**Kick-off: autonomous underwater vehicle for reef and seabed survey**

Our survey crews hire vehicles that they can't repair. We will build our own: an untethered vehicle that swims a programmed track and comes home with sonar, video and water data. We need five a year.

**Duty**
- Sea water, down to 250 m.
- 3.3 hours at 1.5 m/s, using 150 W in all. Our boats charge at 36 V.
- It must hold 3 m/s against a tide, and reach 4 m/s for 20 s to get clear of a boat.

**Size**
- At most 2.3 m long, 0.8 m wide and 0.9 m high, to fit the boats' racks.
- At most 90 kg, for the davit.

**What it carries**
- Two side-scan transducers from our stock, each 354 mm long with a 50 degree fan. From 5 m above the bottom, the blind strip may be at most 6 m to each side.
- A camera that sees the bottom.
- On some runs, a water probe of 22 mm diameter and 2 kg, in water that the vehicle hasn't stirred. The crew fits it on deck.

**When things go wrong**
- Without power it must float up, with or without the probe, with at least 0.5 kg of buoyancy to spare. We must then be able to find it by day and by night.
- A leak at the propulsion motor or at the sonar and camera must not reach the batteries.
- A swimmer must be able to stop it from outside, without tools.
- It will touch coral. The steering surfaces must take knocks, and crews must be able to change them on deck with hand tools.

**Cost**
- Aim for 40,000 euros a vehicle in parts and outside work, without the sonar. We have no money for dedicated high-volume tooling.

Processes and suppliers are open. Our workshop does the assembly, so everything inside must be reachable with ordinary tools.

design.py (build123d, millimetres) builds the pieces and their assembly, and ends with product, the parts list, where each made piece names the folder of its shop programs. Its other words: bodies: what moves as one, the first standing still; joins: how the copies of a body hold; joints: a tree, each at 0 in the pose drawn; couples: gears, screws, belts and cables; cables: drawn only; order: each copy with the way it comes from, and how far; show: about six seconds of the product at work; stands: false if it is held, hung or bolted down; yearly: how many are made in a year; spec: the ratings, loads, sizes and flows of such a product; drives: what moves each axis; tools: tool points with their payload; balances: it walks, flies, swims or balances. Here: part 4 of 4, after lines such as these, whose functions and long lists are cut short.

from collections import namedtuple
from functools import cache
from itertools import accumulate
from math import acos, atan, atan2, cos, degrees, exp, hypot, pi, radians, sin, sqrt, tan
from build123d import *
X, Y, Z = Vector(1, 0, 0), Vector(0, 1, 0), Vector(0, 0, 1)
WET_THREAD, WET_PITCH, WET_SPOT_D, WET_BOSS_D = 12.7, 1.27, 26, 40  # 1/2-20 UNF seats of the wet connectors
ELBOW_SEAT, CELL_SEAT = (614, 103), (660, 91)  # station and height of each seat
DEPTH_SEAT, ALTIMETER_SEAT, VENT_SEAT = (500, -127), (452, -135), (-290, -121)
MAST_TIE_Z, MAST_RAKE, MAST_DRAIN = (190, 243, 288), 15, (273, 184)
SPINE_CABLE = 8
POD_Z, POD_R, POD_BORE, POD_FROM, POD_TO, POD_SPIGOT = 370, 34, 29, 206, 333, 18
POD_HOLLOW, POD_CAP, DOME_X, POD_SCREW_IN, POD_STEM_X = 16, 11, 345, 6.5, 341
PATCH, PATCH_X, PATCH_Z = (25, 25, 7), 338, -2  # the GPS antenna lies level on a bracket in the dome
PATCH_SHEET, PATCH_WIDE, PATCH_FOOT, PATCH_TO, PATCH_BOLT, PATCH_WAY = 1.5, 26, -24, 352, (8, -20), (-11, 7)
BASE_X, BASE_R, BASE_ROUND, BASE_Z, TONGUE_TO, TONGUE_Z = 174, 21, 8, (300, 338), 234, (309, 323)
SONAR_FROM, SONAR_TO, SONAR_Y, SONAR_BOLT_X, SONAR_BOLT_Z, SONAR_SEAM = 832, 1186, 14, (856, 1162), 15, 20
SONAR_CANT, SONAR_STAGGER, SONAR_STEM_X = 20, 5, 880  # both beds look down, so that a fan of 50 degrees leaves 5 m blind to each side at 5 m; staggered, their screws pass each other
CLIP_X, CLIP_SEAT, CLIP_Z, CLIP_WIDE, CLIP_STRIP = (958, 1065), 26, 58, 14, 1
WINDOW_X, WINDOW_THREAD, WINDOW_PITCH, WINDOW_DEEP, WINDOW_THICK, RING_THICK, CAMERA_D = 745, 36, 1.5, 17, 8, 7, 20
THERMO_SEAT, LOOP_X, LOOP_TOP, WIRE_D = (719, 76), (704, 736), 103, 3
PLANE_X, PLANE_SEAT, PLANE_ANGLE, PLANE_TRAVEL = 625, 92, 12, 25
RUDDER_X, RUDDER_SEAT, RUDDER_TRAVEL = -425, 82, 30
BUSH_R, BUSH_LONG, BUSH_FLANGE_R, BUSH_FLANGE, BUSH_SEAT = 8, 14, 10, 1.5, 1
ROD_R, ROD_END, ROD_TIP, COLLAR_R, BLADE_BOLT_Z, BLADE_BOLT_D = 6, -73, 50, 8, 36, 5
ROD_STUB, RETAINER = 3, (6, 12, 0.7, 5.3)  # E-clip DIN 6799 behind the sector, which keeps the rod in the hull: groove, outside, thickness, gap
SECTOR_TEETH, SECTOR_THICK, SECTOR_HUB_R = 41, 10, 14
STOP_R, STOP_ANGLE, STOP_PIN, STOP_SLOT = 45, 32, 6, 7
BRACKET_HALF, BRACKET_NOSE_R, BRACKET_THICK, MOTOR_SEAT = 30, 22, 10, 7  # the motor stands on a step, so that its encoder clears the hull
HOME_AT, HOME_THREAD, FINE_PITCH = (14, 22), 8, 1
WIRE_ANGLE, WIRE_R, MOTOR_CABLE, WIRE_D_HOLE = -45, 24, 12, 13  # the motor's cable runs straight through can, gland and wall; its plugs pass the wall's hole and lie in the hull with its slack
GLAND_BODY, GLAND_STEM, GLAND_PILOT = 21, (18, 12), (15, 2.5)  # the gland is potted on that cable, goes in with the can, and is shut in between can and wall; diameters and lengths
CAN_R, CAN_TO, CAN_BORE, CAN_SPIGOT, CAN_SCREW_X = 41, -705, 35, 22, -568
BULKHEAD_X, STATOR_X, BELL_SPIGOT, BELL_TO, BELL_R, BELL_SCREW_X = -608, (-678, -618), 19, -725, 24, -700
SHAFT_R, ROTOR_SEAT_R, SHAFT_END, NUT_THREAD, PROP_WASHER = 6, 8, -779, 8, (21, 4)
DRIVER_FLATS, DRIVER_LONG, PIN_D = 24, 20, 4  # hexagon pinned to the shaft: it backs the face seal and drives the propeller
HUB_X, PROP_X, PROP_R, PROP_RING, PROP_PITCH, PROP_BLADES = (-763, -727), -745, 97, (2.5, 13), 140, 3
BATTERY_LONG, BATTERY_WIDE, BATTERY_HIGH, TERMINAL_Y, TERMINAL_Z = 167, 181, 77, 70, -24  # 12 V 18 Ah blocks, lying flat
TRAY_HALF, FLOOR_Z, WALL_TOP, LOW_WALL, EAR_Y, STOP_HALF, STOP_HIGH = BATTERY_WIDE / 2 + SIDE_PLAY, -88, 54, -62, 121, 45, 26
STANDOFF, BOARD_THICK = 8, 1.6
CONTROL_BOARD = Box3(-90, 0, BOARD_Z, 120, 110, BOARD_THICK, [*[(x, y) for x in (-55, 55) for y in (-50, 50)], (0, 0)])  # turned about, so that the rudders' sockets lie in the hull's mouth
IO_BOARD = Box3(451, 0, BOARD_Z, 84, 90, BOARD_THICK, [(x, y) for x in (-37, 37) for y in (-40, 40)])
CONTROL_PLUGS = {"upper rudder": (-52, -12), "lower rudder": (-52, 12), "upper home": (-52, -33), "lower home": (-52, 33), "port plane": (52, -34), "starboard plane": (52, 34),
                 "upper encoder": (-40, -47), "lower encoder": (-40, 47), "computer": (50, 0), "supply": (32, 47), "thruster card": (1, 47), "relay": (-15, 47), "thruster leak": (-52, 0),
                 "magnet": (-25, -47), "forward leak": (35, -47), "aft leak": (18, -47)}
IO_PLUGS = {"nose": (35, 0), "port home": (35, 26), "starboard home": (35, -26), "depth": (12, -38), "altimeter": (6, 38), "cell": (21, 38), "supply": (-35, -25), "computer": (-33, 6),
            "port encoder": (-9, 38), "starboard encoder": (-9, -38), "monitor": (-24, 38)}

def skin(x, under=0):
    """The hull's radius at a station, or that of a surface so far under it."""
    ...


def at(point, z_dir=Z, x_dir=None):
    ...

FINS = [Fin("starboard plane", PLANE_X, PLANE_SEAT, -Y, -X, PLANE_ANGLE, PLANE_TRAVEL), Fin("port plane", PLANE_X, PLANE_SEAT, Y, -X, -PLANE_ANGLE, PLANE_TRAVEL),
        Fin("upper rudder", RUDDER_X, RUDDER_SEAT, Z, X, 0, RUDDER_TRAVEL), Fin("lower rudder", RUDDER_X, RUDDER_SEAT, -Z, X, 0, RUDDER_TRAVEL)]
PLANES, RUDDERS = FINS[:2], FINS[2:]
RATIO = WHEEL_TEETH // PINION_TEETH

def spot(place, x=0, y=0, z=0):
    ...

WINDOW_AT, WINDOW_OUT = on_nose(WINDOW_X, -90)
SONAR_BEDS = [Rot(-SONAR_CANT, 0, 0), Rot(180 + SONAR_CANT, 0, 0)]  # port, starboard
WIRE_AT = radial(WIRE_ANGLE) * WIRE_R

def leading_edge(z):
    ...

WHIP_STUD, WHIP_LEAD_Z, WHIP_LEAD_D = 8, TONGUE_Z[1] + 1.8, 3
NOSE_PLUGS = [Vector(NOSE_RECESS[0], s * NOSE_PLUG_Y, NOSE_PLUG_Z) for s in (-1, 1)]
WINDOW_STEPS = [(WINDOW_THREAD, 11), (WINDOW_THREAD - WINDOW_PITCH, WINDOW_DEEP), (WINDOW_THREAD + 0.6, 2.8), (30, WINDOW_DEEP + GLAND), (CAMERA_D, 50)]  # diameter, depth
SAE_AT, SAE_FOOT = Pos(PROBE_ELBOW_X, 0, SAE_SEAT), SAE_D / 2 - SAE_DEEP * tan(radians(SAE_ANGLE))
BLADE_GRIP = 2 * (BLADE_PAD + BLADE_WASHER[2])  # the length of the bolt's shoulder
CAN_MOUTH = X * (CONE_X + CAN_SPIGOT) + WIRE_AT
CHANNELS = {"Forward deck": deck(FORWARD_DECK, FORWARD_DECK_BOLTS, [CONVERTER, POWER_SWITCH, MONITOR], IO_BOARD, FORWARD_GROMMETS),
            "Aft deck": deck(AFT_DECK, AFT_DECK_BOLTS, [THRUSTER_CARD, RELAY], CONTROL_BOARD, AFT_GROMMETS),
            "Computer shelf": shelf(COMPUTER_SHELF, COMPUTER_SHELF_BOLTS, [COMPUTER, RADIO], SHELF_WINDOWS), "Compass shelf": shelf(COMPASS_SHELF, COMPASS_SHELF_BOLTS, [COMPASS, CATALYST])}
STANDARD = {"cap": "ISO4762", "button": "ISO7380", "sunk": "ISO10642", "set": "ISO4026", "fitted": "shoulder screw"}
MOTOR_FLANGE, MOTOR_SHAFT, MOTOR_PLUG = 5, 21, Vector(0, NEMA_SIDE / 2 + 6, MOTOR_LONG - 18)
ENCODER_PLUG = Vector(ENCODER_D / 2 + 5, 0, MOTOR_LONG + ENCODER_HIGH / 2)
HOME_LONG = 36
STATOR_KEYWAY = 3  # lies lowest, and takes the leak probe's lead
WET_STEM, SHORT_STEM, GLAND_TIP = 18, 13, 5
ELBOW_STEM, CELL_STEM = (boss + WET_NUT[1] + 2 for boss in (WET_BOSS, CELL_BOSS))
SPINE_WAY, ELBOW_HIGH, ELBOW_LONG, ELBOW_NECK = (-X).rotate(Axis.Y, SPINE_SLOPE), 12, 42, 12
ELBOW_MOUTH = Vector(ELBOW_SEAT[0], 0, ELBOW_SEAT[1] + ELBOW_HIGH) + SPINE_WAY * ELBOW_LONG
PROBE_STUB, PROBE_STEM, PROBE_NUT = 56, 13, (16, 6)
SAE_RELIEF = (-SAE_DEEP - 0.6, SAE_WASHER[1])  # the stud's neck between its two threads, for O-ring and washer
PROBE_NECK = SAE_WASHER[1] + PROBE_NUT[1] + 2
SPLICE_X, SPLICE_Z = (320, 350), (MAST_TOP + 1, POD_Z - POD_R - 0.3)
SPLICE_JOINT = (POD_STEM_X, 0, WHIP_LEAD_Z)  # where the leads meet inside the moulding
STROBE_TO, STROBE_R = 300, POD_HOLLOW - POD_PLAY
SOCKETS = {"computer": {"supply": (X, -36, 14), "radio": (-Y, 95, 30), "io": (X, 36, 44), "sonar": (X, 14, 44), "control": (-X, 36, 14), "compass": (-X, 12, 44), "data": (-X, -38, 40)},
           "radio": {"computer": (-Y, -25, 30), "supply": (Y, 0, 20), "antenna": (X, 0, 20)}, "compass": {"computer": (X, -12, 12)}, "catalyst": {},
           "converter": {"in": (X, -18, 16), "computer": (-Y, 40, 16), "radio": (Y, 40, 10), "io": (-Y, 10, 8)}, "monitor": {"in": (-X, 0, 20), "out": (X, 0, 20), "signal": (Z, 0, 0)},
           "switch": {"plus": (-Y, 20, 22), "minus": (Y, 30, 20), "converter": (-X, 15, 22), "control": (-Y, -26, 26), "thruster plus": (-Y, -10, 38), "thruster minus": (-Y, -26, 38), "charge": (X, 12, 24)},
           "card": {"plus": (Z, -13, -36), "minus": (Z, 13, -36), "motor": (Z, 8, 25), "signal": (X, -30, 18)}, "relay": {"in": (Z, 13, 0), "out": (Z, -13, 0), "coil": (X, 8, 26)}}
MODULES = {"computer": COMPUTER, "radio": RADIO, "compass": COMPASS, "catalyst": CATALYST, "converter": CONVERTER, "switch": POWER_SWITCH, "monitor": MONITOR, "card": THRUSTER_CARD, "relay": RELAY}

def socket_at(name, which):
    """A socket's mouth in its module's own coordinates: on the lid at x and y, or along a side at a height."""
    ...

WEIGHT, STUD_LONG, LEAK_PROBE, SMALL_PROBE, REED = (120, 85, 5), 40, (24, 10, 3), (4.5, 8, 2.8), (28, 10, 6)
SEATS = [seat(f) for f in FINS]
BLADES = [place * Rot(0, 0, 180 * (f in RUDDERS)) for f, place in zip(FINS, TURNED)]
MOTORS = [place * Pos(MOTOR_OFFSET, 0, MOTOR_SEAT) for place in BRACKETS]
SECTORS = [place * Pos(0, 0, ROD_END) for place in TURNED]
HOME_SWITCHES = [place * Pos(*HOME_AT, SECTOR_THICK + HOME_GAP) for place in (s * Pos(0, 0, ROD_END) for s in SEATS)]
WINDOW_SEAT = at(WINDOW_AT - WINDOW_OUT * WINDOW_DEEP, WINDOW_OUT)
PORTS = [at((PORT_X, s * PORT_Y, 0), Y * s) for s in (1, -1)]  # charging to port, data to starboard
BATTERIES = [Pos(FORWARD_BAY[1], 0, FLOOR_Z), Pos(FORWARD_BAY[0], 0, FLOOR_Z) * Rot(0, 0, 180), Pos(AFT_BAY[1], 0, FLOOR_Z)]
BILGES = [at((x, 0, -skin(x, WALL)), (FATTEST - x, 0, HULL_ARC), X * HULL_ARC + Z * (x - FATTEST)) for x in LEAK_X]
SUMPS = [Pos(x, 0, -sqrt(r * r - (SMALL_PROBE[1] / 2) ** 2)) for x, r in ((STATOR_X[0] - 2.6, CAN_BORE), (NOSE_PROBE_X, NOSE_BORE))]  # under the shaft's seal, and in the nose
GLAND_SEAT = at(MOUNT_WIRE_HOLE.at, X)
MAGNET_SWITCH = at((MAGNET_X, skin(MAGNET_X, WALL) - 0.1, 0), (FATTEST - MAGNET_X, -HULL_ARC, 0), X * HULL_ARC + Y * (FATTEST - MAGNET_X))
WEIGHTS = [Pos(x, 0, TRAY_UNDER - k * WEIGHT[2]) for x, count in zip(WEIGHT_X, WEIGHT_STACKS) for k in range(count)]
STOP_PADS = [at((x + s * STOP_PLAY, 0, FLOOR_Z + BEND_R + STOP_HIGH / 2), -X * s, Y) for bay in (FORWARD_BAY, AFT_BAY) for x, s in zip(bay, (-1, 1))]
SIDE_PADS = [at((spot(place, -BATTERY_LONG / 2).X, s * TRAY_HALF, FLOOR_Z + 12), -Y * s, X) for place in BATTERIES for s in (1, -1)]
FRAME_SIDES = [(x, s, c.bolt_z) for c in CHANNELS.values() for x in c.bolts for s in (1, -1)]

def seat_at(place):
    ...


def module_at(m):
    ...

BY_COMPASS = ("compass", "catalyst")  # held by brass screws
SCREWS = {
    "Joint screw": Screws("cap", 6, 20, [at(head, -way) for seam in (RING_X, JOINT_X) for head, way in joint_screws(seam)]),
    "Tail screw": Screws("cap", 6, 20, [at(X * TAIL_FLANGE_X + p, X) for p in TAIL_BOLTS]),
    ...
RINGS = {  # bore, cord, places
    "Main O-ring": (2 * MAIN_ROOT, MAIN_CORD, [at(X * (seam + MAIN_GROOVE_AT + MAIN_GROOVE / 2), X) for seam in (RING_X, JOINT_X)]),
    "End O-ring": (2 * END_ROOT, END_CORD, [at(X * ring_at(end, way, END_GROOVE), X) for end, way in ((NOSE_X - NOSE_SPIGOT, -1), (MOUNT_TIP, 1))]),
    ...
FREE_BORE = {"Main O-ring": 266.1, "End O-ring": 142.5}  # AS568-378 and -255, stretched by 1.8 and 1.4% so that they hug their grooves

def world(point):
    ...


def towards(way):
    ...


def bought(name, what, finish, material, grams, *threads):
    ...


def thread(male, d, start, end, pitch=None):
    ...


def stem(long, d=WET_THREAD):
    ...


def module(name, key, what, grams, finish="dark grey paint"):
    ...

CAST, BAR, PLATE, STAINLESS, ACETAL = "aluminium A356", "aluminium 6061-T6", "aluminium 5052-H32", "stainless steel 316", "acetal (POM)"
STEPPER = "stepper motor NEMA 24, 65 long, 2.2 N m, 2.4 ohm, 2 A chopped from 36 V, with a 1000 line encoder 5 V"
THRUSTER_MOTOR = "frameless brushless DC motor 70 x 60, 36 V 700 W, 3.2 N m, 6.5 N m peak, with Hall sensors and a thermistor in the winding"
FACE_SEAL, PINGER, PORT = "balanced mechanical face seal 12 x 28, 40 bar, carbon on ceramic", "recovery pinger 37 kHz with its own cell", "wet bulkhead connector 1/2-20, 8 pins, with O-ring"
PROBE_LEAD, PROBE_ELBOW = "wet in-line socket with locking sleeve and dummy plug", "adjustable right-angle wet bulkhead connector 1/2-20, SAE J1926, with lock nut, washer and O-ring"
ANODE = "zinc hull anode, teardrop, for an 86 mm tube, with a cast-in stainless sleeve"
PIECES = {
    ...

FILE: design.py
    **bought("Sonar connector", "sealed bulkhead connector 1/2-20 for two screened pairs, with O-ring and plug", "black rubber", "brass", 50, stem(SHORT_STEM)),
    **bought("Test plug", "sealing screw M6 x 8 with an O-ring under its head", "stainless steel", STAINLESS, 4, stem(8, 6)),
    **bought("Sonar transducer", "side-scan sonar transducer 600 kHz, 50 degree fan, potted, with a screened pair, a cable stem and an O-ring groove", "black plastic", "polyurethane", 340),
    **bought("Probe elbow", PROBE_ELBOW, "black rubber", "brass", 50, thread(True, WET_THREAD, Z * PROBE_NECK, Z * SAE_RELIEF[1]), thread(True, WET_THREAD, Z * SAE_RELIEF[0], Z * -PROBE_STEM)),
    **bought("Elbow washer", PROBE_ELBOW, "brass", "brass", 0.7), **bought("Elbow O-ring", PROBE_ELBOW, "black rubber", "rubber NBR", 0.1),
    **bought("Elbow nut", PROBE_ELBOW, "brass", "brass", 5, thread(False, WET_THREAD, (0, 0, 0), Z * PROBE_NUT[1])),
    **bought("Probe clip", "spring tool clip for 19 to 22 mm, 14 wide", "stainless steel", "stainless spring steel 301", 13),
    **bought("Probe socket", PROBE_LEAD, "black plastic", "neoprene", 25), **bought("Locking sleeve", PROBE_LEAD, "red plastic", "acetal", 15), **bought("Dummy plug", PROBE_LEAD, "black plastic", "neoprene", 25),
    **bought("Home switch", "inductive proximity switch M8x1, 12 V, 2 mm on all metals", "stainless steel", "stainless steel", 12, thread(True, HOME_THREAD, (0, 0, 0), Z * (HOME_LONG - 6), FINE_PITCH)),
    **bought("Switch nut", "thin nut M8x1", "stainless steel", "stainless steel", 3, thread(False, HOME_THREAD, (0, 0, 0), Z * 4, FINE_PITCH)),
    **bought("Stepper", STEPPER, "black paint", "steel", 760), **bought("Stepper rotor", STEPPER, "steel", "steel", 290),
    **bought("Service port", PORT, "stainless steel", "stainless steel", 45, stem(WET_STEM), thread(True, 20, Z * 4, Z * 14)),
    **bought("Port cap", "screw cap M20x1.5 for a wet connector", "black plastic", "acetal", 12, thread(False, 20, Z * 4, Z * 15)),
    **bought("Start cap", "screw cap M20x1.5 for a wet connector, with a shorting plug", "black plastic", "acetal", 12, thread(False, 20, Z * 4, Z * 15)),
    **bought("Wire gland", "push-in cable penetrator 18 mm, 40 bar, potted on a 12 mm cable of 3 x 6 mm2 and 9 x 0.14 mm2, 50 A", "brass", "brass", 60),
    **bought("Thruster stator", THRUSTER_MOTOR, "copper", "steel", 1050), **bought("Thruster rotor", THRUSTER_MOTOR, "steel", "steel", 400),
    **bought("Seal seat", FACE_SEAL, "white plastic", "ceramic", 10), **bought("Seal head", FACE_SEAL, "stainless steel", "stainless steel", 15),
    **bought("Seal cup", FACE_SEAL, "black rubber", "rubber NBR", 2), **bought("Seal bellows", FACE_SEAL, "black rubber", "rubber NBR", 1),
    **bought("Anode", ANODE, "zinc", "zinc", 420), **bought("Anode core", ANODE, "stainless steel", "stainless steel", 15),
    **bought("Pinger", PINGER, "aluminium", "aluminium", 170), **bought("Pinger cap", PINGER, "#f0682a plastic", "polyurethane", 20),
    **bought("Pinger band", "hose clamp 9 x 110, stainless", "stainless steel", "stainless steel", 25), **bought("Hose clamp", "hose clamp 8 x 82, stainless", "stainless steel", "stainless steel", 18),
    **bought("Battery", "sealed lead gel battery 12 V 18 Ah, 181 x 77 x 167", "dark grey plastic", "ABS", 5600),
    **bought("Trim weight", "slotted lead trim plate 120 x 85 x 5", "grey paint", "lead", 555),
    **bought("Leak probe", "leak probe, self-adhesive sponge tip on a lead", "blue foam", "foam", 2), **bought("Small leak probe", "leak probe, small self-adhesive sponge tip on a lead", "blue foam", "foam", 1),
    **module("Computer", "computer", "PC/104 computer 12 V 20 W with motion controller, video capture, sonar and analogue boards", 1400, "aluminium"),
    **module("Radio module", "radio", "packet radio, GPS receiver and strobe driver 12 V 5 W", 400),
    **module("Compass", "compass", "compass with roll, pitch and temperature 5 V", 90, "blue plastic"),
    **module("Converter", "converter", "DC-DC converter 36 V to 12 V 60 W, with a lock-out under 28 V", 290, "aluminium"),
    **module("Power switch", "switch", "hermetically sealed battery contactor 48 V 80 A, coil closed by a jumper in the charging port, with main fuse 50 A, thruster fuse 40 A, branch fuses and minus bar", 300, "black plastic"),
    **module("Battery monitor", "monitor", "in-line Hall current sensor 60 A both ways, 5 V, with its own reference", 45, "blue plastic"),
    **bought("Gap pad", "ultra-soft thermal gap pad 18 x 18 x 5.5, 6 W/mK, tacky", "light grey rubber", "silicone", 5),
    **module("Thruster card", "card", "brushless motor driver 36 V, reversing, current limit 24 A steady and 45 A for 30 s, with stall trip, thermistor input and fault output", 220, "blue paint"),
    **module("Thruster relay", "relay", "hermetically sealed relay 48 V 60 A, coil 12 V", 70, "black plastic"),
    **module("Catalyst", "catalyst", "palladium catalyst cartridge that turns hydrogen back to water", 25, "white plastic"),
    **bought("Magnet switch", "reed stop switch, normally open, 25 mm range, self-adhesive", "red plastic", "ABS", 5),
    **bought("Stop grip", "rubber kill-switch plug 24 mm with a sealed magnet in its tip", "red rubber", "rubber", 22),
    **bought("Propeller washer", "heavy washer DIN 7349 M8", "stainless steel", STAINLESS, 9), **bought("Weight washer", "large washer ISO 7093 M5", "stainless steel", STAINLESS, 1.5),
    **bought("Grommet", "rubber grommet 22 x 3", "black rubber", "rubber", 2), **bought("Lead grommet", "rubber grommet 7 x 1.5", "black rubber", "rubber", 0.1),
    "Bearing outer ring": {"bought": "BEARING 6201"}, "Bearing inner ring": {"bought": "BEARING 6201"},
    "Rod clip": {"bought": f"DIN6799 {RETAINER[0]}"}, "Blade washer": {"bought": f"NYLON M{BLADE_BOLT_D}", "finish": "black plastic"},
    "Stop pin": {"bought": f"ISO2338 {STOP_PIN}x20"}, "Drive pin": {"bought": f"ISO2338 {PIN_D}x{DRIVER_FLATS}", "material": STAINLESS},
    "Clinch nut": {"bought": "CLINCH M4"}, "Standoff": {"bought": f"STANDOFF M3x{STANDOFF}"}, "Stud": {"bought": f"STUD M5x{STUD_LONG}"},
    **{name: {"bought": what, "material": STAINLESS, "finish": "stainless steel"} for name, what in (
        ("Propeller nut", f"ISO10511 M{NUT_THREAD}"), ("Weight nut", "ISO10511 M5"), ("Blade nut", "ISO10511 M4"), ("Clamp nut", "ISO10511 M4"), ("Cradle nut", "ISO10511 M4"))},
    **{name: {"bought": f"{STANDARD[s.kind]} M{s.d}x{s.long}", "material": STAINLESS, "finish": "stainless steel"} for name, s in SCREWS.items()},
    **{name: {"bought": f"ORING {FREE_BORE.get(name, round(bore, 1)):g}x{cord}", "material": "rubber NBR", "finish": "black rubber"} for name, (bore, cord, _) in RINGS.items()},
}
PIECES.update(bought("Blade bolt", f"fitted shoulder screw {BLADE_BOLT_D} x {BLADE_GRIP}, M4", "stainless steel", STAINLESS, 5, thread(True, 4, Z * -BLADE_GRIP, Z * -SCREWS["Blade bolt"].long)))
PIECES["Pod screw"].update(material="PA6", finish="black plastic")
PIECES["Compass screw"].update(material="brass", finish="brass")
PIECES["Nose body"]["threads"] = [thread(False, WINDOW_THREAD, WINDOW_AT, WINDOW_AT - WINDOW_OUT * WINDOW_STEPS[0][1])]


def names(piece, *numbers):
    return [f"{piece}-{k}" for k in numbers]


def every(piece, count):
    return names(piece, *range(1, count + 1))


def put(what, way, travel):
    return {"put": [what] if isinstance(what, str) else what, "from": towards(way), "travel": travel}


def led(what, *moves):
    """Comes in along several straight moves, given from its place outward."""
    return {"put": [what], "path": [[round(v, 3) for v in move] for move in moves]}


def first(what):
    return {"put": [what]}


def group(name, *steps):
    return {"group": name, "steps": list(steps)}


def way_of(place):
    return place.z_axis.direction


def driven(name, numbers=None):
    """Screws go in along their axes; those that point one way share a step."""
    s, steps = SCREWS[name], {}
    for k in numbers or range(1, len(s.places) + 1):
        steps.setdefault(tuple(towards(way_of(s.places[k - 1]))), []).append(f"{name}-{k}")
    return [put(what, way, s.long + 8) for way, what in steps.items()]


def nutted(bolt, nut, numbers=None):
    return [step for k in numbers or range(1, len(SCREWS[bolt].places) + 1) for step in (*driven(bolt, [k]), put(f"{nut}-{k}", -way_of(SCREWS[bolt].places[k - 1]), 15))]


def stretched(*what):
    # outer rings are stretched into their grooves; inner ones are folded in
    return {"put": list(what), "in_place": "opened"}


def blade_names(k):
    return names("Plane frame", k) + names("Dive plane", k) if k <= 2 else names("Rudder frame", k - 2) + names("Rudder", k - 2)


def fin_drive_steps(k):
    fin = FINS[k - 1]
    far, near = fin.inward * 640, fin.inward * -160  # the bracket comes in by the main joint, the sector and its clip by the open nose or tail
    return [group(f"cartridge {k}", first(f"Cartridge-{k}"), stretched(*names("Rod seal", 2 * k - 1, 2 * k), f"Cartridge O-ring-{k}"), put(f"Bush-{2 * k - 1}", fin.out, 25), put(f"Bush-{2 * k}", -fin.out, 20)),
            put(f"@cartridge {k}", fin.out, 90), *driven("Cartridge screw", range(3 * k - 2, 3 * k + 1)),
            group(f"stepper {k}", {"put": [f"Stepper-{k}", f"Stepper rotor-{k}"]}, put(f"Pinion-{k}", -fin.out, 25), *driven("Pinion set screw", [k])),
            group(f"bracket {k}", first(f"Motor bracket-{k}"), put(f"Stop pin-{k}", -fin.out, 12), put(f"Home switch-{k}", fin.out, 25), put(f"Switch nut-{k}", fin.out, 25), put(f"@stepper {k}", fin.out, 30), *driven("Motor screw", range(4 * k - 3, 4 * k + 1))),
            led(f"@bracket {k}", -fin.out * (BRACKET_THICK + BUSH_FLANGE + 0.3), far), *driven("Bracket set screw", [k]), put(f"Fin rod-{k}", fin.out, 110),
            led(f"Sector-{k}", -fin.out * (SECTOR_THICK + ROD_STUB + 0.4), near), put(f"Rod clip-{k}", -SECTORS[k - 1].x_axis.direction, 20), *driven("Sector set screw", [k])]


def blade_steps(k):
    (frame, moulding), way = blade_names(k), way_of(SCREWS["Blade bolt"].places[k - 1])
    return [group(f"blade {k}", first(frame), {"put": [moulding], "in_place": "poured"}), put(f"@blade {k}", FINS[k - 1].out, 70),
            put(f"Blade washer-{2 * k - 1}", way, 10), *driven("Blade bolt", [k]), put(f"Blade washer-{2 * k}", -way, 15), put(f"Blade nut-{k}", -way, 15)]


def frame_numbers(name):
    c = CHANNELS[name]
    return [k for k, (x, _, z) in enumerate(FRAME_SIDES, 1) if x in c.bolts and z == c.bolt_z]


MODULE_PIECES = {"computer": "Computer", "radio": "Radio module", "compass": "Compass", "catalyst": "Catalyst", "converter": "Converter", "switch": "Power switch", "monitor": "Battery monitor", "card": "Thruster card", "relay": "Thruster relay"}
MODULE_SCREWS = [key for key, m in MODULES.items() if key not in BY_COMPASS for _ in m.holes]
CARRIED = {"Forward deck": ("converter", "switch", "monitor"), "Aft deck": ("card", "relay"), "Computer shelf": ("computer", "radio"), "Compass shelf": BY_COMPASS}
DECK_EXTRAS = {"Forward deck": ("IO board-1", (1, 2, 3, 4), (1, 2), (1, 2), ()), "Aft deck": ("Control board-1", (5, 6, 7, 8, 9), (3,), (3,), (1, 2, 3, 4))}  # board, standoffs, grommets, battery pads, gap pads


def channel_steps(name):
    numbers = frame_numbers(name)
    steps = [first(f"{name}-1"), put(names("Clinch nut", *numbers[::2]), -Y, 10), put(names("Clinch nut", *numbers[1::2]), Y, 10)]
    if name in DECK_EXTRAS:
        board, posts, grommets, pads, gap_pads = DECK_EXTRAS[name]
        steps += [put(names("Standoff", *posts), -Z, 12), put(names("Grommet", *grommets), Z, 10), *[put(pad, Z, 10) for pad in names("Gap pad", *gap_pads)],
                  put(board, Z, 40), *driven("Board screw", posts), put(names("Battery pad", *pads), -Z, 10)]
    held = driven("Compass screw") if CARRIED[name] == BY_COMPASS else driven("Module screw", [k for k, key in enumerate(MODULE_SCREWS, 1) if key in CARRIED[name]])
    steps += [put([f"{MODULE_PIECES[key]}-1" for key in CARRIED[name]], way_of(module_at(MODULES[CARRIED[name][0]])), 40), *held]
    return [group(name.lower(), *steps), put(f"@{name.lower()}", Z, 80), *driven("Frame screw", numbers)]


TRAY_PARTS = {"Forward tray": {"Battery": (1, 2), "Stud": (1, 2, 3, 4), "Stop pad": (1, 2), "Side pad": (1, 2, 3, 4), "Trim weight": ()},
              "Aft tray": {"Battery": (3,), "Stud": (5, 6), "Stop pad": (3, 4), "Side pad": (5, 6), "Trim weight": range(1, len(WEIGHTS) + 1)}}


def tray_steps(k, tray, deck_name, shelf_name):
    parts = TRAY_PARTS[tray]
    pads = [put(f"{pad}-{n}", way_of(places[n - 1]), 10) for pad, places in (("Stop pad", STOP_PADS), ("Side pad", SIDE_PADS)) for n in parts[pad]]
    ballast = [put(names("Stud", *parts["Stud"]), Z, 45), *[put(plate, -Z, 45) for plate in names("Trim weight", *parts["Trim weight"])],
               *[put(names(piece, *parts["Stud"]), -Z, 45) for piece in ("Weight washer", "Weight nut")]]
    return [group(tray.lower(), first(f"{tray}-1"), *ballast, *pads, *[put(b, Z, 150) for b in names("Battery", *parts["Battery"])], *channel_steps(deck_name), *channel_steps(shelf_name)),
            put(f"@{tray.lower()}", X, 360), *driven("Tray screw", range(4 * k - 3, 4 * k + 1))]


def sonar_steps(k):
    side = spot(SONAR_BEDS[k - 1], y=1)
    return [group(f"sonar {k}", first(f"Sonar transducer-{k}"), put(f"Sonar O-ring-{k}", -side, 10)), put(f"@sonar {k}", side, 10)]


ORDER = [
    first("Forward hull-1"), put("Mast-1", Z, 30), put("Spine elbow-1", Z, 30), put("Conductivity cell-1", Z, 35), put(every("Fitting nut", 2), -Z, 12),
    *fin_drive_steps(1), *fin_drive_steps(2), put("Depth sensor-1", -Z, 40), put("Altimeter-1", -Z, 40), led("Leak probe-1", Z * 60, X * -120),
    group("middle", first("Middle ring-1"), stretched("Main O-ring-1"), *tray_steps(1, "Forward tray", "Forward deck", "Computer shelf")),
    put("@middle", -X, 430), *driven("Joint screw", range(1, 9)),
    group("stern", first("Aft hull-1"), *fin_drive_steps(3), *fin_drive_steps(4), put("Vent plug-1", -Z, 30), led("Leak probe-2", Z * 60, X * 120), led("Magnet switch-1", Y * -70, X * 140),
          group("mount", first("Motor mount-1"), stretched("End O-ring-2"), put("Test plug-1", -Z, 20), put("Service port-1", Y, 40), put("Service port-2", -Y, 40), put("Start cap-1", Y, 40), put("Port cap-1", -Y, 40),
                group("thruster", first("Thruster can-1"), put("Thruster stator-1", -X, 100), led("Small leak probe-1", Z * 0.5, X * -40),
                      group("gland", first("Wire gland-1"), stretched("Gland O-ring-1")), put("@gland", X, 10),
                      group("shaft", first("Propeller shaft-1"), put("Thruster rotor-1", -X, 165), put(["Bearing outer ring-1", "Bearing inner ring-1"], X, 15),
                            put(["Bearing outer ring-2", "Bearing inner ring-2"], -X, 95)),
                      put("@shaft", -X, 115), group("bell", first("End bell-1"), stretched("Bell O-ring-1")), put("@bell", -X, 95), *driven("Bell screw"),
                      put(["Seal head-1", "Seal bellows-1", "Seal seat-1", "Seal cup-1"], -X, 85), stretched("Thruster O-ring-1")),
                put("@thruster", -X, 30), *driven("Can screw")),
          put("@mount", -X, 25), *driven("Tail screw"), stretched("Main O-ring-2"), *tray_steps(2, "Aft tray", "Aft deck", "Compass shelf")),
    put("@stern", -X, 100), *driven("Joint screw", range(9, 17)),
    group("nose", first("Nose body-1"), stretched("End O-ring-1"), put(["Nose connector-1", "Sonar connector-1"], -X, 50), put("Thermometer-1", Z, 15), put("Test plug-2", -Y, 15), led("Small leak probe-2", Z * 5, X * 30),
          put("Camera-1", WINDOW_OUT, 55), put("Window O-ring-1", WINDOW_OUT, 25), put("Window-1", WINDOW_OUT, 25), put("Window ring-1", WINDOW_OUT, 15),
          group("boom", first("Boom-1"), stretched("Boom O-ring-1", "Boom O-ring-2"), *sonar_steps(1), *sonar_steps(2), *driven("Sonar screw"), put(["Probe elbow-1", "Elbow nut-1", "Elbow washer-1", "Elbow O-ring-1"], Z, 25),
                put("Nose flange-1", -X, 25), *driven("Boom screw"), stretched("Flange O-ring-1")),
          put("@boom", X, 25), *driven("Flange screw")),
    put("@nose", X, 30), *driven("Nose screw"), put("Nose fairing-1", X, 490), *driven("Fairing screw"),
    put(["Probe socket-1", "Locking sleeve-1", "Dummy plug-1"], X, 15), put("Boom cap-1", X, 25), *driven("Cap screw"), put(every("Probe clip", 2), Z, 10), *driven("Clip screw"),
    put("Guard loop-1", Z, 45), put("Guard wire-1", Z, 70), put("Stop grip-1", Y, 40),
    *[step for k in (1, 2, 3, 4) for step in blade_steps(k)],
    put("Hose clamp-1", -X, 210), put("Hose clamp-2", -X, 210), put("Tail clamp-2", -Z, 45), put(["Anode-1", "Anode core-1"], -Z, 20), *driven("Anode bolt"), put(every("Tail plane", 2), Z, 50), put("Tail clamp-1", Z, 45), *driven("Crown screw"), *nutted("Clamp bolt", "Clamp nut"),
    put(["Pinger-1", "Pinger cap-1"], Z, 10), put("Pinger band-1", -X, 100),
    put("Drive hub-1", -X, 60), put("Drive pin-1", Z, 30), put("Propeller-1", -X, 60), put("Propeller washer-1", -X, 20), put("Propeller nut-1", -X, 20),
    put("Starboard cradle-1", -Y, 10), put("Port cradle-1", Y, 10), *nutted("Cradle bolt", "Cradle nut", (1, 2, 3)), put("Whip base-1", -X, 45), put("Whip-1", Z, 15),
    # The leads come out of the dome's open back and are plugged in before the tube closes it; the pod then drops into its cradle with the splice on it.
    group("pod", first("Pod dome-1"), stretched("Pod O-ring-2"), group("splice", first("Mast splice-1"), stretched("Stem O-ring-1")), put("@splice", -Z, 20),
          group("antenna", first("Antenna bracket-1"), put("Lead grommet-1", -X, 6), put("GPS antenna-1", Z, 10)), put("@antenna", -X, 45), *driven("Bracket screw"), put("Pod tube-1", -X, 25),
          group("pod end", first("Pod cap-1"), stretched("Pod O-ring-1", "Grip ring-1"), put("Strobe-1", X, 25)), put("@pod end", -X, 100), *driven("Pod screw")),
    put("@pod", Z, 70), *nutted("Cradle bolt", "Cradle nut", (4, 5)), {"put": ["Feed potting-1"], "in_place": "poured"}, {"put": [*every("Pod tie", 2), *every("Mast tie", 3), "Elbow tie-1"], "in_place": "tied"},
]

BODIES = {"hull": ["Forward hull-1"],
          **{f.name: [f"Fin rod-{k}", f"Sector-{k}", f"Sector set screw-{k}", f"Rod clip-{k}", f"Blade bolt-{k}", *names("Blade washer", 2 * k - 1, 2 * k), f"Blade nut-{k}", *blade_names(k)] for k, f in enumerate(FINS, 1)},
          **{f"{f.name} rotor": [f"Stepper rotor-{k}", f"Pinion-{k}", f"Pinion set screw-{k}"] for k, f in enumerate(FINS, 1)},
          "propeller": ["Propeller shaft-1", "Thruster rotor-1", *every("Bearing inner ring", 2), "Seal head-1", "Seal bellows-1", "Drive hub-1", "Drive pin-1", "Propeller-1", "Propeller washer-1", "Propeller nut-1"]}

JOINS = [
    ["Mast-1", "Forward hull-1", "weld"],  # TIG seam round the saddle, dressed flush; heat treatment and machining follow
    *[[f"Bush-{k}", f"Cartridge-{(k + 1) // 2}", "press"] for k in range(1, 9)], *[[f"Stop pin-{k}", f"Motor bracket-{k}", "press"] for k in range(1, 5)],
    *[[*blade_names(k)[::-1], "overmould"] for k in range(1, 5)],
    *[[f"Clinch nut-{k}", f"{name}-1", "press"] for name in CHANNELS for k in frame_numbers(name)],
    *[[f"Standoff-{k}", f"{name}-1", "press"] for name, extras in DECK_EXTRAS.items() for k in extras[1]],
    *[[f"Battery pad-{k}", f"{name}-1", "glue"] for name, extras in DECK_EXTRAS.items() for k in extras[3]],
    *[[f"{piece}-{k}", f"{tray}-1", how] for tray, parts in TRAY_PARTS.items() for piece, how in (("Stud", "press"), ("Stop pad", "glue"), ("Side pad", "glue")) for k in parts[piece]],
    ["Leak probe-1", "Forward hull-1", "glue"], ["Leak probe-2", "Aft hull-1", "glue"], ["Magnet switch-1", "Aft hull-1", "glue"], ["Feed potting-1", "Whip base-1", "glue"],
    ["Small leak probe-1", "Thruster can-1", "glue"], ["Small leak probe-2", "Nose body-1", "glue"], *[[f"Gap pad-{k}", "Aft deck-1", "glue"] for k in range(1, 5)],
    ["Thruster stator-1", "Thruster can-1", "press"], ["Thruster rotor-1", "Propeller shaft-1", "press"], ["Seal cup-1", "End bell-1", "press"], ["Seal bellows-1", "Propeller shaft-1", "press"],
    *[[f"Bearing inner ring-{k}", "Propeller shaft-1", "press"] for k in (1, 2)], ["Drive pin-1", "Propeller shaft-1", "press"],
    ["Strobe-1", "Grip ring-1", "press"], ["GPS antenna-1", "Antenna bracket-1", "glue"], ["Probe socket-1", "Probe elbow-1", "press"],
    ["Pinger cap-1", "Pinger-1", "glue"],  # potted on, as it is sold
    ["Stop grip-1", "Aft hull-1", "press"],  # by its rubber rib, so that a hand pulls it off
    ["Guard loop-1", "Nose body-1", "glue"], ["Guard wire-1", "Nose body-1", "glue"],  # the wire's other leg is sprung out of the hull before the nose comes off
    ["Pinger band-1", "Thruster can-1", "clamp"], ["Pinger band-1", "Pinger-1", "clamp"], *[[f"Hose clamp-{k}", "Thruster can-1", "clamp"] for k in (1, 2)],
    ["Pod tie-1", "Pod cap-1", "tie"], ["Pod tie-2", "Pod tube-1", "tie"], ["Elbow tie-1", "Spine elbow-1", "tie"], *[[f"Mast tie-{k}", "Mast-1", "linked"] for k in (1, 2, 3)],
]


def fin_axis(fin):
    """Both planes turn nose up about one direction, both rudders about another."""
    return -Y if fin in PLANES else Z


def fin_joints(k, fin):
    drawn = fin.angle * fin.out.dot(fin_axis(fin))
    return [{"name": fin.name, "type": "hinge", "on": "hull", "moves": fin.name, "at": world(SEATS[k].position), "axis": towards(fin_axis(fin)), "range": [-fin.travel - drawn, fin.travel - drawn]},
            {"name": f"{fin.name} rotor", "type": "hinge", "on": "hull", "moves": f"{fin.name} rotor", "at": world(MOTORS[k].position), "axis": towards(fin_axis(fin))}]


def cable(d, corners, finish="black rubber"):
    """A cable along straight runs, with each corner rounded to about four diameters."""
    corners = [Vector(p) for p in corners]
    runs = [b - a for a, b in zip(corners, corners[1:])]
    wants = [0, *(4 * d * tan(radians(a.get_angle(b)) / 2) for a, b in zip(runs, runs[1:])), 0]
    shares = [1, *(min(1, run.length / max(a + b, 1e-6)) for run, a, b in zip(runs, wants, wants[1:])), 1]
    backs = [want * min(a, b) for want, a, b in zip(wants, shares, shares[1:])]
    through = []
    for p, run, a, b in zip(corners, runs, backs, backs[1:]):
        places = [a] if run.length - a - b < 1 and b else [run.length] if run.length - a - b < 1 else [a, run.length - b]
        through += [["hull", world(p + run.normalized() * s), towards(run)] for s in places]
    return {"d": d, "finish": finish, "through": through}


def plug(name, which, out):
    """A module's socket, and a point so far out of it."""
    p = socket_at(name, which)
    return [spot(module_at(MODULES[name]), *point) for point in (p, p + SOCKETS[name][which][0] * out)]


def header(board, which, z):
    """A board's upright socket, and a point over it at that height."""
    x, y = (CONTROL_PLUGS if board is CONTROL_BOARD else IO_PLUGS)[which]
    return [spot(module_at(board), x, y, high) for high in (board.high, z - board.z)]


def terminal(k, plus, out):
    return [spot(BATTERIES[k - 1], x, -TERMINAL_Y if plus else TERMINAL_Y, TERMINAL_Z - FLOOR_Z) for x in (-4, out - 4)]


def lead(place, start, out):
    """A lead that leaves along a part's own axis."""
    return [spot(place, z=start), spot(place, z=start + out)]


def motor_lead(k, out):
    return [spot(MOTORS[k], 0, MOTOR_PLUG.Y + y, MOTOR_PLUG.Z) for y in (0, out)]


def encoder_lead(k):
    return [spot(MOTORS[k], ENCODER_PLUG.X + x, 0, ENCODER_PLUG.Z) for x in (0, 24)]


def service_loop(side, z, which, wide=24):
    """Aft along the forward hull to its mouth, and forward again beside the tray to the IO board."""
    socket, over = header(IO_BOARD, which, z)
    return [(430, side * 118, z), (280, side * (101 + wide), z), (145, side * (101 + wide), z), (145, side * 101, z), (over.X, side * 101, z), over, socket]


def to_mouth(side, z, x, which):
    """Forward along the aft hull beside the tray, over its wall at station x, and out to the mouth and back to the control board."""
    socket, over = header(CONTROL_BOARD, which, z + 8)
    return [(-240, side * 101, z), (x - 50, side * 101, z), (x - 10, side * 101, 64), (x + 10, side * 80, 64), (x + 45, side * 64, over.Z), (x + 45, over.Y, over.Z), over, socket]


def spine(x):
    return (x, 0, skin(x) + SPINE_CABLE / 2 + 1.2)


RED, BLUE, GREY = "red rubber", "blue rubber", "grey rubber"
UP_MAST = (SPINE_CABLE / 2 + 1) / cos(radians(MAST_RAKE))
NOSE_PLUG, SONAR_PLUG = (p + X * SHORT_STEM for p in NOSE_PLUGS)
KEYWAY_Z = STATOR_KEYWAY - CAN_BORE - 0.7
# Rails. 36 V: three batteries in series, through the power switch (a contactor, which the start cap on the charging port closes) and its 50 A fuse;
# to the thruster 2 A at cruise, 24 A at most for good and 45 A in a sprint, behind a 40 A fuse, on a pair of 6 mm2 in the bilge; 3 A to the control board; 2 A to the converter; 5 A from the charging port.
# The minus lead goes back along the batteries' faces and beside each link, so that the circuit encloses next to nothing under the compass; the computer takes off the rest by the measured current.
# Battery: the monitor in the minus lead gives the current (to the IO board) and a divider on the control board the voltage; the computer ends the run at 34 V or with 70% drawn.
# Under 31.5 V the control board itself cuts thruster and steppers, and the vehicle floats up with computer, radio, GPS and strobe alive.
# Charging gas: the catalyst turns it back to water, the vent's relief valve lets off pressure, and contactor and relay are sealed; the vent is also pumped during a charge.
# 12 V, 4 A from the converter: computer 2 A, radio module with strobe and GPS antenna 1 A, IO board 1 A. The control board makes its own 12 V, and each board its 5 V; the computer feeds the compass.
# Steppers: 2 A peak a phase from four drivers on the control board, halved at rest, stepped by the computer, which reads their fault line and closes the loop on the motors' encoders; no brakes.
# Encoders and home switches: planes to the IO board, rudders to the control board.
# Thruster: plus through the relay and minus straight to the thruster card; three phases of 6 mm2, Hall lines, thermistor and leak probe in one 12 mm cable from the stator to the gland,
# which breaks out the probe's pair for the control board. The card limits the current, folds it back at 110 C in the winding and trips on a stall; its lead to the control board carries speed, direction, temperature and fault.
# Stop: the grip's magnet holds the stop switch closed. Pulling the grip off sets a latch, which drops the thruster relay and disables the stepper drivers until the start cap is taken off and put back.
# The computer's watchdog cuts them likewise; radio and strobe stay on. A wet leak probe (two in the hull, one each in thruster and nose) tells the computer, which climbs under power, or floats up if the thruster is wet.
# Sensors: each sonar transducer by a screened pair through the sonar connector straight to the computer's sonar board; camera, thermometer (three wires), leak probe and probe socket
# through the nose connector to the IO board; depth sensor, altimeter and conductivity cell to the IO board. No fans.
# Each lead of a part that is fixed in a hull is tied along the wall as far as that hull's mouth, and loops back from there: it is plugged in with the tray drawn out.
# On each board, plugs that fit one another have one pin-out: encoders, battery monitor (5 V) and relay are JST XA, the magnet switch PH, the 36 V supply VH, the other small ones XH.
# A cable that crosses a hull joint has a keyed plug and a service loop of 200 there, and power pairs are twisted; these and the ties are not drawn
CABLES = [
    cable(5, [*terminal(1, False, 21), (421, 68, 16), (52, 68, 16), *terminal(2, True, 22)[::-1]], RED),
    cable(5, [*terminal(2, False, 25), (27, -TERMINAL_Y, -31), *terminal(3, True, 25)[::-1]], RED),
    cable(5, [*terminal(1, True, 21), (421, -66, 18), *plug("switch", "plus", 30)[::-1]], RED),
    cable(5, [*terminal(3, False, 24), (-11.5, 30, -24), (-11.5, -71, -17), (66.5, -71, -17), (66.5, 62, -24), (56, 62, 16), (255, 62, 16), *plug("monitor", "in", 18)[::-1]]),
    cable(5, [*plug("monitor", "out", 23), plug("switch", "minus", 0)[0]]),
    cable(5, [*plug("switch", "converter", 23), *plug("converter", "in", 24)[::-1]], RED),

    cable(5, [*plug("switch", "thruster plus", 31), (40, -67, 34), (40, -20, -40), (40, 56, -60), (10, 56, -95), (-190, 56, -95), (-247, 56, -85), plug("relay", "in", 0)[0]], RED),
    cable(5, [*plug("switch", "thruster minus", 25), (46, -61, 34), (46, -22, -36), (46, 50, -58), (14, 50, -95), (-218, 50, -95), (-247, 16, -76), plug("card", "minus", 0)[0]]),
    cable(5, [*plug("relay", "out", 20), *plug("card", "plus", 26)[::-1]], RED),
    cable(MOTOR_CABLE, [*plug("card", "motor", 48), (-190, -54, -106), (25, -54, -106), (25, 58, -106), (-195, 58, -106), (-270, 50, -92), (-340, 48, -68), (-405, 44, -40), (-446, 26, -26),
                        X * -485 + WIRE_AT, spot(GLAND_SEAT, z=GLAND_STEM[1])], RED),
    cable(MOTOR_CABLE, [CAN_MOUTH - X * GLAND_PILOT[1], X * (STATOR_X[1] + 7) + WIRE_AT], RED),
    cable(1.2, [spot(SUMPS[0], -SMALL_PROBE[0] / 2, 0, KEYWAY_Z - SUMPS[0].position.Z), (STATOR_X[1] + 8.8, 0, KEYWAY_Z), X * (STATOR_X[1] + 8.8) + WIRE_AT, CAN_MOUTH - X * GLAND_PILOT[1]], BLUE),  # the leak probe's pair, which goes on inside the motor's cable
    cable(4, [*lead(PORTS[0], -WET_STEM, -18), (-475, 22, 18), (-450, 32, 28), (-410, 46, 36), (-350, 84, 36), (-290, 101, 38), (-130, 101, 38), (-100, 101, 70), (-70, 78, 76), (-10, 76, 74), (40, 78, 48),
              (408, 78, 48), (408, 12, 48), *plug("switch", "charge", 18)[::-1]], RED),
    cable(4, [*lead(PORTS[1], -WET_STEM, -18), (-475, -22, 18), (-450, -32, 28), (-410, -46, 36), (-350, -84, 36), (-290, -101, 38), (-140, -101, 38), (-110, -101, 76), (-88, -80, 100), *plug("computer", "data", 32)[::-1]], BLUE),
    cable(4, [*plug("converter", "computer", 36), (385, -72, 8), (385, -60, 74), (300, -58, 74), (225, -58, 74), *plug("computer", "supply", 18)[::-1]], RED),
    cable(4, [*plug("converter", "radio", 43), (390, 79, 6), (390, 86, 40), (375, 72, 80), *plug("radio", "supply", 21)[::-1]], RED),
    cable(4, [*plug("converter", "io", 45), (402, -81, 4), (402, -76, 44), *header(IO_BOARD, "supply", 44)[::-1]], RED),
    cable(5, [*plug("switch", "control", 20), (110, -56, 22), (60, -78, 14), (-50, -79, 14), (-85, -79, 40), (-122, -79, 40), *header(CONTROL_BOARD, "supply", 40)[::-1]], RED),
    cable(3, [*plug("monitor", "signal", 14), (390, 52, 38), *header(IO_BOARD, "monitor", 34)[::-1]], GREY),
    cable(5, [*plug("computer", "radio", 20), *plug("radio", "computer", 30)[::-1]], GREY),
    cable(5, [*plug("computer", "io", 20), (235, 36, 108), (355, 30, 108), (395, 6, 70), *header(IO_BOARD, "computer", 70)[::-1]], GREY),
    cable(5, [*plug("computer", "control", 40), *header(CONTROL_BOARD, "computer", 74)[::-1]], GREY),
    cable(4, [*plug("computer", "compass", 16), *plug("compass", "computer", 16)[::-1]], GREY),
    cable(3, [*plug("card", "signal", 27), (-202, 10, 46), (-115, -30, 52), *header(CONTROL_BOARD, "thruster card", 40)[::-1]], GREY),
    cable(3, [*plug("relay", "coil", 30), (-202, 19, -30), (-202, 19, 52), (-95, -25, 58), *header(CONTROL_BOARD, "relay", 40)[::-1]], GREY),
    cable(2, [*[spot(GLAND_SEAT, z=z) - Y * 7.2 for z in (GLAND_STEM[1], 35)], (-455, -26, -26), (-410, -46, -36), (-350, -84, -36), (-310, -101, -10), *to_mouth(-1, 6, -20, "thruster leak")], BLUE),
    cable(3, [*lead(MAGNET_SWITCH, REED[2], 30), (-75, 104, 62), (-75, 60, 62), *header(CONTROL_BOARD, "magnet", 50)[::-1]], GREY),
    cable(3, [*lead(BILGES[0], LEAK_PROBE[2], 22), (110, 40, -116), (56, 62, -104), (56, 82, -70), (56, 82, 10), (20, 82, 18), (-125, 76, 18), (-125, 66, 36), *header(CONTROL_BOARD, "forward leak", 36)[::-1]], BLUE),
    cable(3, [*lead(BILGES[1], LEAK_PROBE[2], 18), (0, 20, -122), (45, 66, -100), (30, 80, -70), (20, 80, 8), (-108, 70, 12), (-108, 64, 32), *header(CONTROL_BOARD, "aft leak", 32)[::-1]], BLUE),
    cable(4, [*motor_lead(0, 18), (480, -99.5, -66), (48, -99.5, -66), (48, -99.5, 10), (34, -99.5, 70), (0, -68, 80), (-120, -60, 80), *header(CONTROL_BOARD, "starboard plane", 70)[::-1]], GREY),
    cable(4, [*motor_lead(1, 18), (490, 80, 72), (400, 84, 92), (140, 72, 92), (-80, 64, 84), (-120, 56, 80), *header(CONTROL_BOARD, "port plane", 80)[::-1]], GREY),
    cable(4, [*motor_lead(2, 18), (-316, 100, 22), *to_mouth(1, 22, -35, "upper rudder")], GREY),
    cable(4, [*motor_lead(3, 18), (-316, -92, -30), (-296, -107, 22), *to_mouth(-1, 22, -50, "lower rudder")], GREY),
    cable(3, [*encoder_lead(0), (478, -113, 38), *service_loop(-1, 38, "starboard encoder")], BLUE),
    cable(3, [*encoder_lead(1), (474, 115, 32), *service_loop(1, 32, "port encoder")], BLUE),
    cable(3, [*encoder_lead(2), (-275, 60, 90), (-262, 110, 44), (-258, 112, 14), *to_mouth(1, 14, -20, "upper encoder")], BLUE),
    cable(3, [*encoder_lead(3), (-280, -70, -84), (-275, -112, -30), (-270, -112, 14), *to_mouth(-1, 14, -35, "lower encoder")], BLUE),
    cable(3, [*lead(HOME_SWITCHES[2], HOME_LONG, 12), (-390, 50, 60), (-350, 76, 46), (-322, 80, 32), (-290, 101, 30), *to_mouth(1, 30, -50, "upper home")], BLUE),
    cable(3, [*lead(HOME_SWITCHES[3], HOME_LONG, 12), (-390, -50, -60), (-345, -92, 10), (-300, -101, 30), *to_mouth(-1, 30, -65, "lower home")], BLUE),
    cable(3, [*lead(HOME_SWITCHES[0], HOME_LONG, 12), (585, -70, -46), (520, -62, -46), (488, -108, -20), (460, -116, 32), *service_loop(-1, 32, "starboard home")], BLUE),
    cable(3, [*lead(HOME_SWITCHES[1], HOME_LONG, 12), (585, 70, 46), (520, 62, 46), (495, 108, 38), *service_loop(1, 38, "port home")], BLUE),
    cable(3, [*lead(seat_at(DEPTH_SEAT), -WET_STEM - 6, -18), (490, -70, -70), (470, -112, -30), *service_loop(-1, 26, "depth")], BLUE),
    cable(3, [*lead(seat_at(ALTIMETER_SEAT), -WET_STEM, -18), (452, 75, -80), (452, 116, -30), *service_loop(1, 26, "altimeter")], BLUE),
    cable(3, [*lead(seat_at(CELL_SEAT), -CELL_STEM, -14), (575, 16, 62), (530, 34, 66), (490, 96, 56), *service_loop(1, 46, "cell")], BLUE),
    cable(6, [*lead(at(NOSE_PLUGS[0], -X), 34, 16), (600, -10, 40), (540, -10, 48), (495, -76, 56), *service_loop(-1, 52, "nose", 36)]),
    cable(6, [*lead(at(NOSE_PLUGS[1], -X), 34, 16), (600, 10, 40), (535, 10, 48), (460, 14, 96), (380, 14, 114), (250, 14, 114), *plug("computer", "sonar", 20)[::-1]]),
    cable(4, [*plug("radio", "antenna", 25), (376, 0, 112), (160, -14, 122), (160, -46, 122), (400, -20, 120), (480, 0, 100), (570, -4, 72), (590, 0, 62), *lead(seat_at(ELBOW_SEAT), -ELBOW_STEM, -19)[::-1]]),
    cable(SPINE_CABLE, [ELBOW_MOUTH, ELBOW_MOUTH + SPINE_WAY * 12, spine(520), spine(470), (leading_edge(152) + UP_MAST, 0, 152), (leading_edge(322) + UP_MAST, 0, 322), SPLICE_JOINT]),
    cable(2, [SPLICE_JOINT, (BASE_X, 0, WHIP_LEAD_Z), (BASE_X, 0, BASE_Z[1] - WHIP_STUD)]),
    cable(2, [SPLICE_JOINT, (POD_STEM_X, 1.5, SPLICE_Z[1]), (POD_STEM_X, 1.5, POD_Z + PATCH_WAY[0]), (STROBE_TO + 10, 1.5, POD_Z + PATCH_WAY[0]), (STROBE_TO, 3, POD_Z - 4)], RED),
    cable(2, [SPLICE_JOINT, (POD_STEM_X, -1.5, SPLICE_Z[1]), (POD_STEM_X, -1.5, POD_Z + PATCH_WAY[0]), (STROBE_TO + 4, -1.5, POD_Z + PATCH_WAY[0]), (STROBE_TO + 4, -1.5, POD_Z + 2), (PATCH_X - PATCH[0] / 2, -1.5, POD_Z + 2)]),
    cable(2, [*lead(WINDOW_SEAT, -32, -14), (740, -14, -6), (740, -14, 9), NOSE_PLUG - Z * 3]),
    cable(2, [(THERMO_SEAT[0], 0, THERMO_SEAT[1] - 8), (THERMO_SEAT[0], 0, 26), (736, 0, 26), (736, -14, 15), NOSE_PLUG + Z * 3]),
    cable(1.2, [*lead(SUMPS[1], SMALL_PROBE[2], 8), (748, -18, -10), (744, -17.5, 12), NOSE_PLUG - Y * 3.5], BLUE),
    *[cable(3, [spot(bed, SONAR_STEM_X, SONAR_Y - 3), spot(bed, SONAR_STEM_X, 1.7), (850, s * 2, -3), (790, s * 2, -5), (752, s * 2, -3), (738, 14 + s * 2, 12), SONAR_PLUG + Y * s * 2]) for s, bed in zip((1, -1), SONAR_BEDS)],
    cable(3, [*lead(SAE_AT, -PROBE_STEM, -10), (758, -2, 3), (738, -14, 12), NOSE_PLUG]),
]


def swim(planes, rudders, turns, seconds):
    return {"move": {**{f.name: planes - PLANE_ANGLE for f in PLANES}, **{f.name: rudders for f in RUDDERS}, "propeller": 360 * turns}, "seconds": seconds}


LIFT, LIFT_AT = 270, (30, 0, 107)  # of a plane at top speed and a lift coefficient of 1, and where it acts on the frame
RUDDER_MOMENT, FIN_FRICTION, SPRINT_TORQUE = 5, 2.4, 6  # N m: the water's on a rudder; of bushes, collar and seals at 305 m; the propeller's at top speed

product = {
    "name": "Autonomous underwater vehicle",
    "yearly": 5,
    "pieces": PIECES,
    "bodies": BODIES,
    "joins": JOINS,
    "joints": [*[joint for k, fin in enumerate(FINS) for joint in fin_joints(k, fin)],
               {"name": "propeller", "type": "hinge", "on": "hull", "moves": "propeller", "at": world(X * PROP_X), "axis": [1, 0, 0]}],
    "couples": [{"follows": f"{f.name} rotor", "drive": f.name, "ratio": -RATIO, "between": [f"Pinion-{k}", f"Sector-{k}"]} for k, f in enumerate(FINS, 1)],
    # Fins: 1.56 N m in microsteps, times 12, less 5% in the gears; the motor keeps 85% of it at full speed.
    # A plane at full lift and top speed asks 8.1 N m of the water, 1.6 in its bushes and 0.8 at collar and seals at 305 m: 10.5 in all, which leaves 43% in reserve, and 1.9 at cruise.
    # Propeller: 0.7 N m at 670 rpm for 1.5 m/s; the rated 3.2 N m at 1,460 rpm for 3.3 m/s, the most that it holds; 6 N m at 2,000 rpm for a sprint at 4.5 m/s, which the card ends after 30 s.
    "drives": [*[{"joint": f.name, "by": [f"Stepper-{k}", f"Stepper rotor-{k}"], "rated": 15, "peak": 17.7, "speed": 60, "brake": False} for k, f in enumerate(FINS, 1)],
               {"joint": "propeller", "by": ["Thruster stator-1", "Thruster rotor-1"], "rated": 3.2, "peak": 6.5, "speed": 12600, "brake": False}],
    "tools": [{"on": "Boom-1", "at": world((sum(CLIP_X) / 2, 0, CLIP_Z)), "payload_kg": 2}],  # a water probe of 22 mm, or the clip weight, pressed into the clips; the lead plates stay as they are for both
    "balances": True,
    "stands": False,
    "cables": CABLES,
    "order": ORDER,
    "show": [swim(-PLANE_TRAVEL, 0, 3, 1.5), swim(0, RUDDER_TRAVEL, 6, 1.5), swim(0, -RUDDER_TRAVEL, 9, 1.5), swim(PLANE_TRAVEL, 0, 12, 1.5), swim(PLANE_ANGLE, 0, 13, 0.6)],
    "spec": {"grams": 77000, "size": [2015, 680, 783], "volts": 36, "watts": 150, "run_hours": 3.3,
             "loads": [*[{"joint": f.name, "newton_metres": FIN_FRICTION + (LIFT * LIFT_AT[0] / 1000 if f in PLANES else RUDDER_MOMENT)} for f in FINS],
                       {"joint": "propeller", "newton_metres": SPRINT_TORQUE},
                       {"on": "Plane frame-1", "newtons": LIFT, "way": [0, 0, 1], "at": world(spot(BLADES[0], *LIFT_AT))}]},
}
